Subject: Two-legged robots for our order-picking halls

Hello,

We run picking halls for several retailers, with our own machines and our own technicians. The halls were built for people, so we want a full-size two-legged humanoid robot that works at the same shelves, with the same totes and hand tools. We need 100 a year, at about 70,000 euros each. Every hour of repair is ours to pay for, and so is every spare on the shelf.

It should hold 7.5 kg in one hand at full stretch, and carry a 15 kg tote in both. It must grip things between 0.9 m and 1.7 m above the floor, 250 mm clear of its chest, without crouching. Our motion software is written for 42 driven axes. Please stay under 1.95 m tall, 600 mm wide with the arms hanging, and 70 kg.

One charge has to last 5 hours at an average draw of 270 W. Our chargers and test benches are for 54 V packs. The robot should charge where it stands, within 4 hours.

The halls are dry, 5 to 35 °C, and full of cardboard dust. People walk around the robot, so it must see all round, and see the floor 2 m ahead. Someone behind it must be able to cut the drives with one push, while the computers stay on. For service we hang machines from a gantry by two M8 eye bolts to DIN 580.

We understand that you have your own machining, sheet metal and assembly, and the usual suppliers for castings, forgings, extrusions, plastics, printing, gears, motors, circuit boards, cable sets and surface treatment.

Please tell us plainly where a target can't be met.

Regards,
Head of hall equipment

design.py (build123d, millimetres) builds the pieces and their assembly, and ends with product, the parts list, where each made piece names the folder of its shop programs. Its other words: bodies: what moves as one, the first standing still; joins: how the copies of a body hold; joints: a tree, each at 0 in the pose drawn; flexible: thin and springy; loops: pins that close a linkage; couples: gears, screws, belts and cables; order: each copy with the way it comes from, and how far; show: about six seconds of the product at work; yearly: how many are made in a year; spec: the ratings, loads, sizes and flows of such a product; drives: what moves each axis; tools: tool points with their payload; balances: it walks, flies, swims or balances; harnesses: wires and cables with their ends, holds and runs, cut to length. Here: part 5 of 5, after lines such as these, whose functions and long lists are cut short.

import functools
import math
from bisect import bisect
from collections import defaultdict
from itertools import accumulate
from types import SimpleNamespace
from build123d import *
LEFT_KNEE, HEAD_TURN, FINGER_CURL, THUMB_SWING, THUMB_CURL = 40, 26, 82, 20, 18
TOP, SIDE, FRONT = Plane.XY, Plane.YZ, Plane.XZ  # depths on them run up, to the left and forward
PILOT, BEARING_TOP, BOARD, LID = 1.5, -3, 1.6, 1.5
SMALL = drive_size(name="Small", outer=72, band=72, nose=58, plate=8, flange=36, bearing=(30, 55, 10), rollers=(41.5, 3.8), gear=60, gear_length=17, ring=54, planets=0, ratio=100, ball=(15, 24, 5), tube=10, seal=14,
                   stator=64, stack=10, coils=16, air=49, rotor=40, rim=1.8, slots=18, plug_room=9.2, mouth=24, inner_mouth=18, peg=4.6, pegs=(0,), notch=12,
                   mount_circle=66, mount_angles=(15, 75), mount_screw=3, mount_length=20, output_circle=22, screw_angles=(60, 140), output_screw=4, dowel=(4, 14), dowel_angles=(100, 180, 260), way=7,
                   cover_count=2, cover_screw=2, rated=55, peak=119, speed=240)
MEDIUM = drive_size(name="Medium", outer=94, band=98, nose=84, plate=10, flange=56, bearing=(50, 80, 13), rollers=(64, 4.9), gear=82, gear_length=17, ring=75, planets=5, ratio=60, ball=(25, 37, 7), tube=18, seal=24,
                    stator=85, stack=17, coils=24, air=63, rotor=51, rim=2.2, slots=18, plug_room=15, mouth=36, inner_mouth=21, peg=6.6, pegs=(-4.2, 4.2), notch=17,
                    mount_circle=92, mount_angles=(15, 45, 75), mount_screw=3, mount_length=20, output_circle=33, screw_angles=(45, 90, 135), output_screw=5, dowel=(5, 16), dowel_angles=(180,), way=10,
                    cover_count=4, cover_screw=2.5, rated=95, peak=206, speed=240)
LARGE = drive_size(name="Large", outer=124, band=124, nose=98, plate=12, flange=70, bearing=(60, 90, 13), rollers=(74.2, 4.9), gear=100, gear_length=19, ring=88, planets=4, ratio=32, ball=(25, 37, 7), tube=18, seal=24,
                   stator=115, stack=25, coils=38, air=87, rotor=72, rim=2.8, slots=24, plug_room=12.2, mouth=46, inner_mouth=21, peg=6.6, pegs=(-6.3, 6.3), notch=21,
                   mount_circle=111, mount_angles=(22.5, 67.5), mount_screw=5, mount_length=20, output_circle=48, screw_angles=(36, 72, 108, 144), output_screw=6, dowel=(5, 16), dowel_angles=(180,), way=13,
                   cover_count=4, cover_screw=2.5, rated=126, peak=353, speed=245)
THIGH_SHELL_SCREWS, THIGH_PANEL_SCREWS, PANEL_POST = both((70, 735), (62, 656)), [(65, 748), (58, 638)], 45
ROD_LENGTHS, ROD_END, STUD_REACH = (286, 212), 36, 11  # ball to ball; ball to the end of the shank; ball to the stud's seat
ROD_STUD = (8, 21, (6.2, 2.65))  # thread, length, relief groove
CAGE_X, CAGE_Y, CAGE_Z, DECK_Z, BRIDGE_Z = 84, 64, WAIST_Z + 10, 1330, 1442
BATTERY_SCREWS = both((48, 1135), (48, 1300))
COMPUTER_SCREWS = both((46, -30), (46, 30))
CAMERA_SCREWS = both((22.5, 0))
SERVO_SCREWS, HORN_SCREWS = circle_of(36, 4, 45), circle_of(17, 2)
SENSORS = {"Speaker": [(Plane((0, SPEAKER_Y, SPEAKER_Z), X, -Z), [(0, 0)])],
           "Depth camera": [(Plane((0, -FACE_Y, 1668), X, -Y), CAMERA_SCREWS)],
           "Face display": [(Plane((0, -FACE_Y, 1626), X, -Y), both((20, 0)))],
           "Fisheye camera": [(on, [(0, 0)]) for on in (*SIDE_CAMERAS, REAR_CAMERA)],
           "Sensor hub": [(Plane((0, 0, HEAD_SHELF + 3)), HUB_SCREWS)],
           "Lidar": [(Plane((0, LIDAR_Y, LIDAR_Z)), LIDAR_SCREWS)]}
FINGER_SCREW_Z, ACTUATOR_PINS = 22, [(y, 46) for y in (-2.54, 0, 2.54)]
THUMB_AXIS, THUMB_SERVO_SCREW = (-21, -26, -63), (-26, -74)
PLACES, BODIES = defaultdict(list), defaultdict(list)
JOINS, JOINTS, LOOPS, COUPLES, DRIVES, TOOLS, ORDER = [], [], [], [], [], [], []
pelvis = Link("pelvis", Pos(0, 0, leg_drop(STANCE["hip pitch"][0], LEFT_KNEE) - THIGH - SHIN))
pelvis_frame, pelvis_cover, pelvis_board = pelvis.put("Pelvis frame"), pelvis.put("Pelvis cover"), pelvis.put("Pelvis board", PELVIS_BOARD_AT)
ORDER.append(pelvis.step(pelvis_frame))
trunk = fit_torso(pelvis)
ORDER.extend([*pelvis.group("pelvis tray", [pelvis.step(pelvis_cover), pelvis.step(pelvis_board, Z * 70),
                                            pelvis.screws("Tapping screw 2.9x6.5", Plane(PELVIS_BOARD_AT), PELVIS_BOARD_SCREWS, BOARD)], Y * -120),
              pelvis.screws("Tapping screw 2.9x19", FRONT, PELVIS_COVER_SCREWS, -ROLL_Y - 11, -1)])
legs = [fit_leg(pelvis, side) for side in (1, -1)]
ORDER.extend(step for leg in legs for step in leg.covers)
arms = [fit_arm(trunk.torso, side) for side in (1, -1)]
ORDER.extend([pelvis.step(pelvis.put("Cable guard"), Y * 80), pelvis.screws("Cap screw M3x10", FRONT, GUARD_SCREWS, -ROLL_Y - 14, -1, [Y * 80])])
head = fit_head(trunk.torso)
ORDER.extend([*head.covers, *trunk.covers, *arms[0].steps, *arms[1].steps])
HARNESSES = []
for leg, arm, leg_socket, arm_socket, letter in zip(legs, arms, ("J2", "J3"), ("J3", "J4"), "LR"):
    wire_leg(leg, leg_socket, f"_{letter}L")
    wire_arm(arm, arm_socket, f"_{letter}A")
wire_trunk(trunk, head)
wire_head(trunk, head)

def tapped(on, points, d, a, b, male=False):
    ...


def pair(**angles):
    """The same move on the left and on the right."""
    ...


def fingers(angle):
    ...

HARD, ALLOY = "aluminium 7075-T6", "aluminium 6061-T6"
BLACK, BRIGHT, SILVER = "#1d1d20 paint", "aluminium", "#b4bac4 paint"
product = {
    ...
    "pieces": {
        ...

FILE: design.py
        "Medium output flange": {"folder": "medium_output_flange", "material": HARD, "finish": "nickel"},
        "Medium cable tube": {"folder": "medium_cable_tube", "material": "stainless steel 304", "finish": "stainless steel"},
        "Medium tube liner": {"folder": "medium_tube_liner", "material": "PA6", "finish": "white plastic"},
        "Medium drive cover": {"folder": "medium_drive_cover", "material": ALLOY, "finish": BLACK},
        "Waist drive cover": {"folder": "waist_drive_cover", "material": ALLOY, "finish": BLACK},
        "Medium driver board": {"folder": "medium_driver_board", "material": "FR4", "finish": "green"},
        "Large drive housing": {"folder": "large_drive_housing", "material": HARD, "finish": BLACK},
        "Large bearing cap": {"folder": "large_bearing_cap", "material": HARD, "finish": BLACK},
        "Large bearing shield": {"folder": "large_bearing_shield", "material": HARD, "finish": BRIGHT},
        "Large rotor cup": {"folder": "large_rotor_cup", "material": HARD, "finish": BRIGHT},
        "Large output flange": {"folder": "large_output_flange", "material": HARD, "finish": "nickel"},
        "Large cable tube": {"folder": "large_cable_tube", "material": "stainless steel 304", "finish": "stainless steel"},
        "Large tube liner": {"folder": "large_tube_liner", "material": "PA6", "finish": "white plastic"},
        "Large drive cover": {"folder": "large_drive_cover", "material": ALLOY, "finish": BLACK},
        "Large driver board": {"folder": "large_driver_board", "material": "FR4", "finish": "green"},
        "Pelvis frame": {"folder": "pelvis_frame", "material": HARD, "finish": BLACK},
        "Hip roll bracket": {"folder": "hip_roll_bracket", "material": HARD, "finish": BLACK},
        "Left hip yaw bracket": {"folder": "left_hip_yaw_bracket", "material": HARD, "finish": BLACK},
        "Right hip yaw bracket": {"folder": "right_hip_yaw_bracket", "material": HARD, "finish": BLACK},
        "Hip plate": {"folder": "hip_plate", "material": HARD, "finish": BLACK},
        "Thigh frame": {"folder": "thigh_frame", "material": HARD, "finish": BLACK},
        "Knee crank": {"folder": "knee_crank", "material": HARD, "finish": BLACK},
        "Left knee bridge": {"folder": "left_knee_bridge", "material": HARD, "finish": BLACK},
        "Right knee bridge": {"folder": "right_knee_bridge", "material": HARD, "finish": BLACK},
        "Knee link": {"folder": "knee_link", "material": "alloy steel 42CrMo4", "finish": BLACK},
        "Left outer shin plate": {"folder": "left_outer_shin_plate", "material": HARD, "finish": BLACK},
        "Right outer shin plate": {"folder": "right_outer_shin_plate", "material": HARD, "finish": BLACK},
        "Left inner shin plate": {"folder": "left_inner_shin_plate", "material": HARD, "finish": BLACK},
        "Right inner shin plate": {"folder": "right_inner_shin_plate", "material": HARD, "finish": BLACK},
        "Shin beam": {"folder": "shin_beam", "material": HARD, "finish": BLACK},
        "Ankle crank": {"folder": "ankle_crank", "material": HARD, "finish": BLACK},
        "Foot plate": {"folder": "foot_plate", "material": HARD, "finish": BLACK},
        "Waist yoke": {"folder": "waist_yoke", "material": HARD, "finish": BLACK},
        "Shoulder plate": {"folder": "shoulder_plate", "material": HARD, "finish": BLACK},
        "Left shoulder yoke": {"folder": "left_shoulder_yoke", "material": HARD, "finish": SILVER},
        "Right shoulder yoke": {"folder": "right_shoulder_yoke", "material": HARD, "finish": SILVER},
        "Left shoulder fork": {"folder": "left_shoulder_fork", "material": HARD, "finish": BLACK},
        "Right shoulder fork": {"folder": "right_shoulder_fork", "material": HARD, "finish": BLACK},
        "Left shoulder cheek": {"folder": "left_shoulder_cheek", "material": HARD, "finish": BLACK},
        "Right shoulder cheek": {"folder": "right_shoulder_cheek", "material": HARD, "finish": BLACK},
        "Shoulder trunnion": {"folder": "shoulder_trunnion", "material": HARD, "finish": BLACK},
        "Upper arm frame": {"folder": "upper_arm_frame", "material": HARD, "finish": BLACK},
        "Forearm bulkhead": {"folder": "forearm_bulkhead", "material": HARD, "finish": BLACK},
        "Wrist yoke": {"folder": "wrist_yoke", "material": HARD, "finish": BLACK},
        "Palm": {"folder": "palm", "material": HARD, "finish": BLACK},
        "Finger base": {"folder": "finger_base", "material": HARD, "finish": BLACK},
        "Left elbow bracket": {"folder": "left_elbow_bracket", "material": HARD, "finish": BRIGHT},
        "Right elbow bracket": {"folder": "right_elbow_bracket", "material": HARD, "finish": BRIGHT},
        "Forearm sleeve": {"folder": "forearm_sleeve", "material": HARD, "finish": BRIGHT},
        "Forearm lid": {"folder": "forearm_lid", "material": HARD, "finish": BRIGHT},
        "Forearm rib": {"folder": "forearm_rib", "material": HARD, "finish": BRIGHT},
        "Phalanx": {"folder": "phalanx", "material": HARD, "finish": BRIGHT},
        "Fingertip": {"folder": "fingertip", "material": HARD, "finish": BRIGHT},
        "Torso base": {"folder": "torso_base", "material": ALLOY, "finish": BLACK},
        "Cage side": {"folder": "cage_side", "material": ALLOY, "finish": BLACK},
        "Chest deck": {"folder": "chest_deck", "material": ALLOY, "finish": BLACK},
        "Shoulder bridge": {"folder": "shoulder_bridge", "material": ALLOY, "finish": BLACK},
        "Neck yoke": {"folder": "neck_yoke", "material": ALLOY, "finish": BLACK},
        "Head frame": {"folder": "head_frame", "material": ALLOY, "finish": BLACK},
        "Front panel": {"folder": "front_panel", "material": "aluminium 5052-H32", "finish": BLACK},
        "Back panel": {"folder": "back_panel", "material": "aluminium 5052-H32", "finish": BLACK},
        "Lidar plate": {"folder": "lidar_plate", "material": "aluminium 5052-H32", "finish": BLACK},
        "Knee pin": {"folder": "knee_pin", "material": "alloy steel 42CrMo4", "finish": "steel"},
        "Link pin": {"folder": "link_pin", "material": "alloy steel 42CrMo4", "finish": "steel"},
        "Ankle pin": {"folder": "ankle_pin", "material": "alloy steel 42CrMo4", "finish": "steel"},
        "Ankle cross": {"folder": "ankle_cross", "material": "alloy steel 42CrMo4", "finish": "steel"},
        "Wrist cross": {"folder": "wrist_cross", "material": "alloy steel 42CrMo4", "finish": "steel"},
        "Upper ankle rod": {"folder": "upper_ankle_rod", "material": "alloy steel 42CrMo4", "finish": "blackened steel"},
        "Lower ankle rod": {"folder": "lower_ankle_rod", "material": "alloy steel 42CrMo4", "finish": "blackened steel"},
        "Finger link": {"folder": "finger_link", "material": "stainless steel 304", "finish": "stainless steel"},
        "Chest shell": {"folder": "chest_shell", "material": "PC-ABS", "finish": SILVER},
        "Back shell": {"folder": "back_shell", "material": "PC-ABS", "finish": SILVER},
        "Left thigh shell": {"folder": "left_thigh_shell", "material": "PC-ABS", "finish": SILVER},
        "Right thigh shell": {"folder": "right_thigh_shell", "material": "PC-ABS", "finish": SILVER},
        "Left thigh panel": {"folder": "left_thigh_panel", "material": "PC-ABS", "finish": SILVER},
        "Right thigh panel": {"folder": "right_thigh_panel", "material": "PC-ABS", "finish": SILVER},
        "Shin cover": {"folder": "shin_cover", "material": "PC-ABS", "finish": SILVER},
        "Belly shell": {"folder": "belly_shell", "material": "PA12", "finish": SILVER},
        "Loin shell": {"folder": "loin_shell", "material": "PA12", "finish": SILVER},
        "Left shoulder cap": {"folder": "left_shoulder_cap", "material": "PA12", "finish": SILVER},
        "Right shoulder cap": {"folder": "right_shoulder_cap", "material": "PA12", "finish": SILVER},
        "Left shoulder front": {"folder": "left_shoulder_front", "material": "PA12", "finish": SILVER},
        "Right shoulder front": {"folder": "right_shoulder_front", "material": "PA12", "finish": SILVER},
        "Left shoulder rear": {"folder": "left_shoulder_rear", "material": "PA12", "finish": SILVER},
        "Right shoulder rear": {"folder": "right_shoulder_rear", "material": "PA12", "finish": SILVER},
        "Left arm shell": {"folder": "left_arm_shell", "material": "PA12", "finish": SILVER},
        "Right arm shell": {"folder": "right_arm_shell", "material": "PA12", "finish": SILVER},
        "Left arm cover": {"folder": "left_arm_cover", "material": "PA12", "finish": SILVER},
        "Right arm cover": {"folder": "right_arm_cover", "material": "PA12", "finish": SILVER},
        "Forearm cover": {"folder": "forearm_cover", "material": "PA12", "finish": SILVER},
        "Hand cover": {"folder": "hand_cover", "material": "PA12", "finish": SILVER},
        "Thumb base": {"folder": "thumb_base", "material": "PA12", "finish": SILVER},
        "Collar": {"folder": "collar", "material": "PA12", "finish": "#17171a paint"},
        "Neck sleeve": {"folder": "neck_sleeve", "material": "PA12", "finish": "#17171a paint"},
        "Skull": {"folder": "skull", "material": "PA12", "finish": "#17171a paint"},
        "Pelvis cover": {"folder": "pelvis_cover", "material": "PA12", "finish": "#17171a paint"},
        "Calf cover": {"folder": "calf_cover", "material": "PA12", "finish": "#17171a paint"},
        "Sensor carrier": {"folder": "sensor_carrier", "material": "PA12", "finish": "#17171a paint"},
        "Air duct": {"folder": "air_duct", "material": "PA12", "finish": "grey plastic"},
        "Camera wedge": {"folder": "camera_wedge", "material": "PA12", "finish": "#17171a paint"},
        "Cable guard": {"folder": "cable_guard", "material": "PA12", "finish": "#17171a paint"},
        "Shoe": {"folder": "shoe", "material": "PC-ABS", "finish": "#45443f paint"},
        "Visor": {"folder": "visor", "material": "PC", "finish": "#07080c plastic"},
        "Crown": {"folder": "crown", "material": "PC", "finish": "#07080c plastic"},
        "Sole": {"folder": "sole", "material": "rubber", "finish": "black rubber"},
        "Finger pad": {"folder": "finger_pad", "material": "rubber", "finish": "black rubber"},
        "Palm pad": {"folder": "palm_pad", "material": "rubber", "finish": "black rubber"},
        "Power board": {"folder": "power_board", "material": "FR4", "finish": "green"},
        "Pelvis board": {"folder": "pelvis_board", "material": "FR4", "finish": "green"},
        "Hand board": {"folder": "hand_board", "material": "FR4", "finish": "green"},
        "Small motor stator": {"bought": "frameless torque motor 64 x 10, bore 40, 0.65 N m, 54 V, solder pins", "material": "laminated silicon steel", "finish": "copper", "grams": 170},
        "Small motor rotor": {"bought": "frameless torque motor 64 x 10, bore 40, 0.65 N m, 54 V, solder pins", "material": "steel ring with neodymium magnets", "finish": "nickel", "grams": 65},
        "Small crossed roller outer ring": {"bought": "crossed roller bearing 30 x 55 x 10, one-piece rings, sealed both sides, 8.37 kN and 174 N m static", "material": "bearing steel", "finish": "ground steel", "grams": 76},
        "Small crossed roller inner ring": {"bought": "crossed roller bearing 30 x 55 x 10, one-piece rings, sealed both sides, 8.37 kN and 174 N m static", "material": "bearing steel", "finish": "ground steel", "grams": 44},
        "Small bearing shim": {"bought": "shim ring 49.5 x 54.8, picked from 0.1 to 0.5 in steps of 0.02", "material": "spring steel", "finish": "steel", "grams": 1},
        "Small output seal": {"bought": "thin radial lip seal 36 x 49 x 2, NBR on a steel insert", "material": "NBR rubber", "finish": "black rubber", "grams": 2.5},
        "Small ring gear": {"bought": "two-disc cycloidal reducer set 60, pin circle 54, 100:1, 55 N m rated, 120 N m peak, lugged ring, hollow input shaft with knurled end", "material": "hardened steel", "finish": "steel", "grams": 84},
        "Small planet carrier": {"bought": "two-disc cycloidal reducer set 60, pin circle 54, 100:1, 55 N m rated, 120 N m peak, lugged ring, hollow input shaft with knurled end", "material": "hardened steel", "finish": "steel", "grams": 245, "threads": tapped(TOP, SMALL.output_holes, SMALL.output_screw, BEARING_TOP, SMALL.gear_top - 1.5)},
        "Small sun shaft": {"bought": "two-disc cycloidal reducer set 60, pin circle 54, 100:1, 55 N m rated, 120 N m peak, lugged ring, hollow input shaft with knurled end", "material": "hardened steel", "finish": "steel", "grams": 33},
        "Medium motor stator": {"bought": "frameless torque motor 85 x 17, bore 51, 1.8 N m, 54 V, solder pins", "material": "laminated silicon steel", "finish": "copper", "grams": 410},
        "Medium motor rotor": {"bought": "frameless torque motor 85 x 17, bore 51, 1.8 N m, 54 V, solder pins", "material": "steel ring with neodymium magnets", "finish": "nickel", "grams": 148},
        "Medium crossed roller outer ring": {"bought": "crossed roller bearing 50 x 80 x 13, one-piece rings, sealed both sides, 20.9 kN and 669 N m static", "material": "bearing steel", "finish": "ground steel", "grams": 172},
        "Medium crossed roller inner ring": {"bought": "crossed roller bearing 50 x 80 x 13, one-piece rings, sealed both sides, 20.9 kN and 669 N m static", "material": "bearing steel", "finish": "ground steel", "grams": 118},
        "Medium bearing shim": {"bought": "shim ring 74.5 x 79.8, picked from 0.1 to 0.5 in steps of 0.02", "material": "spring steel", "finish": "steel", "grams": 1.5},
        "Medium output seal": {"bought": "thin radial lip seal 56 x 74 x 2, NBR on a steel insert", "material": "NBR rubber", "finish": "black rubber", "grams": 5},
        "Medium ring gear": {"bought": "compound planetary reducer set 82, 60:1, lugged ring, hollow sun with knurled end", "material": "hardened steel", "finish": "steel", "grams": 120},
        "Medium planet carrier": {"bought": "compound planetary reducer set 82, 60:1, lugged ring, hollow sun with knurled end", "material": "hardened steel", "finish": "steel", "grams": 410, "threads": tapped(TOP, MEDIUM.output_holes, MEDIUM.output_screw, BEARING_TOP, MEDIUM.gear_top - 1.5)},
        "Medium sun shaft": {"bought": "compound planetary reducer set 82, 60:1, lugged ring, hollow sun with knurled end", "material": "hardened steel", "finish": "steel", "grams": 70},
        "Large motor stator": {"bought": "frameless torque motor 115 x 25, bore 72, 4.3 N m, 54 V, solder pins", "material": "laminated silicon steel", "finish": "copper", "grams": 921},
        "Large motor rotor": {"bought": "frameless torque motor 115 x 25, bore 72, 4.3 N m, 54 V, solder pins", "material": "steel ring with neodymium magnets", "finish": "nickel", "grams": 367},
        "Large crossed roller outer ring": {"bought": "crossed roller bearing 60 x 90 x 13, one-piece rings, sealed both sides, 24.3 kN and 902 N m static", "material": "bearing steel", "finish": "ground steel", "grams": 173},
        "Large crossed roller inner ring": {"bought": "crossed roller bearing 60 x 90 x 13, one-piece rings, sealed both sides, 24.3 kN and 902 N m static", "material": "bearing steel", "finish": "ground steel", "grams": 127},
        "Large bearing shim": {"bought": "shim ring 84.5 x 89.8, picked from 0.1 to 0.5 in steps of 0.02", "material": "spring steel", "finish": "steel", "grams": 1.7},
        "Large output seal": {"bought": "thin radial lip seal 70 x 84 x 2, NBR on a steel insert", "material": "NBR rubber", "finish": "black rubber", "grams": 5},
        "Large ring gear": {"bought": "compound planetary reducer set 100, 32:1, lugged ring, hollow sun with knurled end", "material": "hardened steel", "finish": "steel", "grams": 275},
        "Large planet carrier": {"bought": "compound planetary reducer set 100, 32:1, lugged ring, hollow sun with knurled end", "material": "hardened steel", "finish": "steel", "grams": 675, "threads": tapped(TOP, LARGE.output_holes, LARGE.output_screw, BEARING_TOP, LARGE.gear_top - 1.5)},
        "Large sun shaft": {"bought": "compound planetary reducer set 100, 32:1, lugged ring, hollow sun with knurled end", "material": "hardened steel", "finish": "steel", "grams": 85},
        "Bearing 6802 outer ring": {"bought": "BEARING 6802"},
        "Bearing 6802 inner ring": {"bought": "BEARING 6802"},
        "Rotor encoder ring 30": {"bought": "encoder ring magnet 30 x 22 x 3.5, diametric", "material": "neodymium", "finish": "nickel", "grams": 8.6},
        "Output code disc 21": {"bought": "reflective absolute code disc 21 x 10 x 1.5", "material": "aluminium", "finish": "chrome", "grams": 1.1},
        "Wave washer 24": {"bought": "wave spring washer for a 24 mm bearing seat", "material": "spring steel", "finish": "blackened steel", "grams": 0.4, "flexible": True},
        "Shaft seal 10": {"bought": "radial lip seal G 10 x 14 x 3, NBR on a steel insert", "material": "NBR rubber", "finish": "black rubber", "grams": 0.5},
        "Bearing 6805 outer ring": {"bought": "BEARING 6805"},
        "Bearing 6805 inner ring": {"bought": "BEARING 6805"},
        "Rotor encoder ring 38": {"bought": "encoder ring magnet 38 x 30 x 3.5, diametric", "material": "neodymium", "finish": "nickel", "grams": 11},
        "Output code disc 29": {"bought": "reflective absolute code disc 29 x 18 x 1.5", "material": "aluminium", "finish": "chrome", "grams": 1.6},
        "Wave washer 37": {"bought": "wave spring washer for a 37 mm bearing seat", "material": "spring steel", "finish": "blackened steel", "grams": 0.6, "flexible": True},
        "Shaft seal 18": {"bought": "radial lip seal G 18 x 24 x 3, NBR on a steel insert", "material": "NBR rubber", "finish": "black rubber", "grams": 0.9},
        "Bearing 6806 outer ring": {"bought": "ball bearing 6806-2RS, 30 x 42 x 7, 3.65 kN", "material": "bearing steel", "finish": "steel", "grams": 15},
        "Bearing 6806 inner ring": {"bought": "ball bearing 6806-2RS, 30 x 42 x 7, 3.65 kN", "material": "bearing steel", "finish": "steel", "grams": 9},
        "Outer knee bush": {"bought": "PTFE-lined wrapped bush 20 x 23 x 20, 100 kN static", "material": "steel, lined with bronze and PTFE", "finish": "bronze", "grams": 15},
        "Inner knee bush": {"bought": "PTFE-lined wrapped bush 20 x 23 x 15, 75 kN static", "material": "steel, lined with bronze and PTFE", "finish": "bronze", "grams": 11},
        "Link bearing outer ring": {"bought": "spherical plain bearing GE 15 C, 15 x 26 x 12, PTFE-lined, 63 kN", "material": "bearing steel", "finish": "steel", "grams": 12},
        "Link bearing inner ring": {"bought": "spherical plain bearing GE 15 C, 15 x 26 x 12, PTFE-lined, 63 kN", "material": "bearing steel", "finish": "chrome", "grams": 15},
        "Thrust washer": {"bought": "PTFE-lined thrust washer 20 x 36 x 1.5", "material": "steel, lined with bronze and PTFE", "finish": "bronze", "grams": 8},
        "Crank bush": {"bought": "PTFE-lined wrapped bush 30 x 34 x 6, 45 kN static", "material": "steel, lined with bronze and PTFE", "finish": "bronze", "grams": 9},
        "Crank journal ring": {"bought": "hardened and ground inner ring 25 x 30 x 6", "material": "bearing steel", "finish": "ground steel", "grams": 10},
        "Pin washer": {"bought": "large washer 6.4 x 20 x 1.5", "material": "steel", "finish": "zinc steel", "grams": 3.3},
        "Bush 6": {"bought": "PTFE-lined collar bush 6 x 8 x 7", "material": "steel, lined with bronze and PTFE", "finish": "bronze", "grams": 1.7},
        "Bush 8": {"bought": "PTFE-lined collar bush 8 x 10 x 7.5", "material": "steel, lined with bronze and PTFE", "finish": "bronze", "grams": 2.3},
        "Bush 10": {"bought": "PTFE-lined collar bush 10 x 12 x 9", "material": "steel, lined with bronze and PTFE", "finish": "bronze", "grams": 3.3},
        "Rod end": {"bought": "rod end with ball stud M8, 20 degrees", "material": "bearing steel", "finish": "steel", "grams": 38, "threads": tapped(TOP, [(0, 0)], ROD_STUD[0], -ROD_END, 16 - ROD_END)},
        "Rod end stud": {"bought": "rod end with ball stud M8, 20 degrees", "material": "bearing steel", "finish": "chrome", "grams": 23, "threads": tapped(TOP, [(0, 0)], ROD_STUD[0], -STUD_REACH, -STUD_REACH - 10.5, True)},
        "Lock nut M8": {"bought": "ISO4035 M8", "finish": "blackened steel"},
        "Wrist actuator case": {"bought": "roller screw linear servo actuator 25 mm, 35 mm stroke, 500 N, 54 V, CAN, AWG20 lead, through outlet fused 2 A, with ball studs", "material": "aluminium", "finish": "black paint", "grams": 190},
        "Wrist actuator rod": {"bought": "roller screw linear servo actuator 25 mm, 35 mm stroke, 500 N, 54 V, CAN, AWG20 lead, through outlet fused 2 A, with ball studs", "material": "bearing steel", "finish": "steel", "grams": 22},
        "Wrist actuator stud": {"bought": "roller screw linear servo actuator 25 mm, 35 mm stroke, 500 N, 54 V, CAN, AWG20 lead, through outlet fused 2 A, with ball studs", "material": "bearing steel", "finish": "chrome", "grams": 7, "threads": tapped(TOP, [(0, 0)], 5, -7, -13, True)},
        "Finger actuator case": {"bought": "micro linear servo actuator, 10 mm stroke, 130 N, 8 V, solder pins", "material": "aluminium", "finish": "black paint", "grams": 21, "threads": tapped(SIDE, [(0, FINGER_SCREW_Z)], 3, -2, 3.5)},
        "Finger actuator rod": {"bought": "micro linear servo actuator, 10 mm stroke, 130 N, 8 V, solder pins", "material": "bearing steel", "finish": "steel", "grams": 2},
        "Thumb actuator case": {"bought": "micro linear servo actuator, 10 mm stroke, 130 N, 8 V, lead", "material": "aluminium", "finish": "black paint", "grams": 21, "threads": tapped(SIDE, [(0, FINGER_SCREW_Z)], 3, -2, 3.5)},
        "Thumb actuator rod": {"bought": "micro linear servo actuator, 10 mm stroke, 130 N, 8 V, lead", "material": "bearing steel", "finish": "steel", "grams": 2},
        "Thumb servo case": {"bought": "micro geared servo actuator 18 mm, 1.2 N m, 8 V", "material": "aluminium", "finish": "black paint", "grams": 36, "threads": tapped(SIDE, [(0, THUMB_SERVO_SCREW[1] - THUMB_AXIS[2])], 3, 10, 4)},
        "Thumb servo shaft": {"bought": "micro geared servo actuator 18 mm, 1.2 N m, 8 V", "material": "bearing steel", "finish": "steel", "grams": 4, "threads": tapped(TOP, [(0, 0)], 3, 10, 3)},
        "Neck servo case": {"bought": "hollow-shaft geared servo actuator 44 mm, 8 N m, 54 V, CAN", "material": "aluminium", "finish": "black paint", "grams": 170, "threads": tapped(TOP, SERVO_SCREWS, 3, 0, -8)},
        "Neck servo horn": {"bought": "hollow-shaft geared servo actuator 44 mm, 8 N m, 54 V, CAN", "material": "bearing steel", "finish": "steel", "grams": 35, "threads": tapped(TOP, HORN_SCREWS, 3, 8, 1)},
        "Battery": {"bought": "lithium-ion battery pack 15S, 54 V 25 Ah, 60 A, with BMS protection, thermistor, switch input and charge port fused 10 A", "material": "aluminium", "finish": "black paint", "grams": 8500, "threads": tapped(SIDE, BATTERY_SCREWS, 5, CAGE_X, CAGE_X - 10) + tapped(SIDE, BATTERY_SCREWS, 5, -CAGE_X, 10 - CAGE_X)},
        "AI computer": {"bought": "boxed AI computer 100 TOPS, 54 V 25 W", "material": "aluminium", "finish": "black paint", "grams": 520, "threads": tapped(TOP, COMPUTER_SCREWS, 3, 0, 8)},
        "Motion controller": {"bought": "boxed eight-core motion controller with 4 CAN FD ports and radio, 54 V 15 W", "material": "aluminium", "finish": "black paint", "grams": 330, "threads": tapped(TOP, COMPUTER_SCREWS, 3, 0, 8)},
        "Fan": {"bought": "axial fan 40 x 40 x 10, 12 V 1 W", "material": "ABS", "finish": "black plastic", "grams": 14},
        "Depth camera": {"bought": "USB depth camera 90 x 25 x 25, 5 V 3 W", "material": "aluminium", "finish": "black paint", "grams": 72, "threads": tapped(TOP, CAMERA_SCREWS, 3, 0, 6)},
        "Face display": {"bought": "face display module 72 x 50, USB, 5 V 1 W", "material": "aluminium", "finish": "black paint", "grams": 60, "threads": tapped(TOP, SENSORS["Face display"][0][1], 3, 0, 6)},
        "Speaker": {"bought": "speaker box with microphones, USB, 5 V 3 W", "material": "aluminium", "finish": "black paint", "grams": 35, "threads": tapped(TOP, SENSORS["Speaker"][0][1], 3, 0, 6)},
        "Fisheye camera": {"bought": "USB fisheye camera 190 degrees, 5 V 1 W", "material": "aluminium", "finish": "black paint", "grams": 16, "threads": tapped(TOP, SENSORS["Fisheye camera"][0][1], 3, 0, 6)},
        "Lidar": {"bought": "360 degree lidar 65 x 65 x 60, 12 V 7 W", "material": "aluminium", "finish": "black paint", "grams": 265, "threads": tapped(TOP, SENSORS["Lidar"][0][1], 3, 0, 6)},
        "Sensor hub": {"bought": "boxed sensor hub, Ethernet with 54 V supply, 6 USB ports and a 12 V fan outlet, 2 W", "material": "aluminium", "finish": "black paint", "grams": 55, "threads": tapped(TOP, SENSORS["Sensor hub"][0][1], 3, 0, 6)},
        "Stop button": {"bought": "emergency stop button 16 mm, latching, 1 NC, 125 V 1 A", "material": "PA6", "finish": "#c0281e plastic", "grams": 18, "threads": [{"male": True, "d": 16, "pitch": 1, "from": [0, 0, 0], "to": [0, 0, -22]}]},
        "Stop button nut": {"bought": "emergency stop button 16 mm, latching, 1 NC, 125 V 1 A", "material": "ABS", "finish": "black plastic", "grams": 1, "threads": [{"male": False, "d": 16, "pitch": 1, "from": [0, 0, 0], "to": [0, 0, -3]}]},
        "Main switch": {"bought": "latching push switch 16 mm, 1 NO, 125 V 1 A, with leads", "material": "PA6", "finish": "black plastic", "grams": 12, "threads": [{"male": True, "d": 16, "pitch": 1, "from": [0, 0, 0], "to": [0, 0, -22]}]},
        "Main switch nut": {"bought": "latching push switch 16 mm, 1 NO, 125 V 1 A, with leads", "material": "ABS", "finish": "black plastic", "grams": 1, "threads": [{"male": False, "d": 16, "pitch": 1, "from": [0, 0, 0], "to": [0, 0, -3]}]},
        "Charge socket": {"bought": "panel charging socket 16 mm, 2 poles, keyed, 125 V 10 A, with leads", "material": "PA6", "finish": "black plastic", "grams": 14, "threads": [{"male": True, "d": 16, "pitch": 1, "from": [0, 0, 0], "to": [0, 0, -22]}]},
        "Charge socket nut": {"bought": "panel charging socket 16 mm, 2 poles, keyed, 125 V 10 A, with leads", "material": "ABS", "finish": "black plastic", "grams": 1, "threads": [{"male": False, "d": 16, "pitch": 1, "from": [0, 0, 0], "to": [0, 0, -3]}]},
        "Set screw M4x8": {"bought": "ISO4026 M4x8", "finish": "blackened steel"},
        "Hinge pin 2x14": {"bought": "hardened hinge pin 2 x 14, one end knurled", "material": "hardened steel", "finish": "steel", "grams": 0.35},
        "Hinge pin 2x8": {"bought": "hardened hinge pin 2 x 8, one end knurled", "material": "hardened steel", "finish": "steel", "grams": 0.2},
        "Standoff": {"bought": "STANDOFF M3x8"},
        "Panel post": {"bought": "hexagon spacer M3 x 45, 7 across flats, male and female", "material": "steel", "finish": "zinc steel", "grams": 15, "threads": tapped(TOP, [(0, 0)], 3, 0, -8, True) + tapped(TOP, [(0, 0)], 3, PANEL_POST, PANEL_POST - 8)},
        "Button screw M3x12": {"bought": "ISO7380 M3x12", "finish": "blackened steel"},
        "Button screw M3x8": {"bought": "ISO7380 M3x8", "finish": "blackened steel"},
        "Button screw M4x16": {"bought": "ISO7380 M4x16", "finish": "blackened steel"},
        "Button screw M4x20": {"bought": "ISO7380 M4x20", "finish": "blackened steel"},
        "Button screw M4x25": {"bought": "ISO7380 M4x25", "finish": "blackened steel"},
        "Button screw M4x8": {"bought": "ISO7380 M4x8", "finish": "blackened steel"},
        "Button screw M6x12": {"bought": "ISO7380 M6x12", "finish": "blackened steel"},
        "Cap screw M2.5x16": {"bought": "ISO4762 M2.5x16", "finish": "blackened steel"},
        "Cap screw M2x16": {"bought": "ISO4762 M2x16", "finish": "blackened steel"},
        "Cap screw M3x10": {"bought": "ISO4762 M3x10", "finish": "blackened steel"},
        "Cap screw M3x12": {"bought": "ISO4762 M3x12", "finish": "blackened steel"},
        "Cap screw M3x16": {"bought": "ISO4762 M3x16", "finish": "blackened steel"},
        "Cap screw M3x20": {"bought": "ISO4762 M3x20", "finish": "blackened steel"},
        "Cap screw M4x12": {"bought": "ISO4762 M4x12", "finish": "blackened steel"},
        "Cap screw M4x16": {"bought": "ISO4762 M4x16", "finish": "blackened steel"},
        "Cap screw M5x12": {"bought": "ISO4762 M5x12", "finish": "blackened steel"},
        "Cap screw M5x16": {"bought": "ISO4762 M5x16", "finish": "blackened steel"},
        "Cap screw M5x20": {"bought": "ISO4762 M5x20", "finish": "blackened steel"},
        "Cap screw M5x25": {"bought": "ISO4762 M5x25", "finish": "blackened steel"},
        "Cap screw M6x20": {"bought": "ISO4762 M6x20", "finish": "blackened steel"},
        "Cap screw M6x30": {"bought": "ISO4762 M6x30", "finish": "blackened steel"},
        "Hardened dowel 4x14": {"bought": "hardened dowel pin ISO 8734 4 x 14", "material": "hardened steel", "finish": "ground steel", "grams": 1.4},
        "Hardened dowel 5x16": {"bought": "hardened dowel pin ISO 8734 5 x 16", "material": "hardened steel", "finish": "ground steel", "grams": 2.5},
        "Hardened dowel 6x14": {"bought": "hardened dowel pin ISO 8734 6 x 14", "material": "hardened steel", "finish": "ground steel", "grams": 3.1},
        "Hardened dowel 6x30": {"bought": "hardened dowel pin ISO 8734 6 x 30", "material": "hardened steel", "finish": "ground steel", "grams": 6.7},
        "Dowel 8x14": {"bought": "ISO2338 8x14"},
        "Dowel 8x40": {"bought": "ISO2338 8x40"},
        "Tapping screw 2.9x13": {"bought": "TAPPING 2.9x13", "finish": "blackened steel"},
        "Tapping screw 2.9x19": {"bought": "TAPPING 2.9x19", "finish": "blackened steel"},
        "Tapping screw 2.9x22": {"bought": "TAPPING 2.9x22", "finish": "blackened steel"},
        "Tapping screw 2.9x6.5": {"bought": "TAPPING 2.9x6.5", "finish": "blackened steel"},
        "Tapping screw 2.9x9.5": {"bought": "TAPPING 2.9x9.5", "finish": "blackened steel"},
    },
    "bodies": BODIES, "joins": JOINS, "joints": JOINTS, "loops": LOOPS, "couples": COUPLES, "drives": DRIVES, "tools": TOOLS, "order": ORDER, "harnesses": HARNESSES,
    "balances": True,
    "show": [
        {"move": {"neck yaw": -HEAD_TURN, "neck pitch": 18, **pair(thumb_swing=-THUMB_SWING, thumb=-THUMB_CURL)}, "seconds": 0.5},
        {"move": {**pair(shoulder_pitch=40, shoulder_roll=14, arm_twist=12, elbow=45, wrist_roll=-15), **fingers(-75)}, "seconds": 1.1},
        {"move": {**pair(shoulder_roll=0, arm_twist=-12, forearm_twist=25, wrist_roll=15, wrist_pitch=10), **fingers(-30)}, "seconds": 0.8},
        {"move": {"neck pitch": 0, "neck yaw": 0, "waist yaw": 30, "waist roll": 4, **pair(shoulder_pitch=22, elbow=80)}, "seconds": 1.1},
        {"move": {"waist yaw": 0, "left hip pitch": 38, "left knee": 50, "left hip roll": 5, "left hip yaw": 12, "left ankle pitch": -20}, "seconds": 0.9},
        {"move": {"waist roll": -4, "left hip pitch": 0, "left knee": 0, "left hip roll": 0, "left hip yaw": 0, "left ankle pitch": 0}, "seconds": 0.6},
        {"move": {"right hip pitch": 38, "right knee": 50, "right hip roll": 5, "right hip yaw": 8, "right ankle pitch": -20, "right ankle roll": -5}, "seconds": 0.8},
        {"move": {"waist roll": 0, "right hip pitch": 0, "right knee": 0, "right hip roll": 0, "right hip yaw": 0, "right ankle pitch": 0, "right ankle roll": 0}, "seconds": 0.6},
    ],
    "spec": {"grams": 70000, "volts": 54, "watts": 270, "run_hours": 5},
}
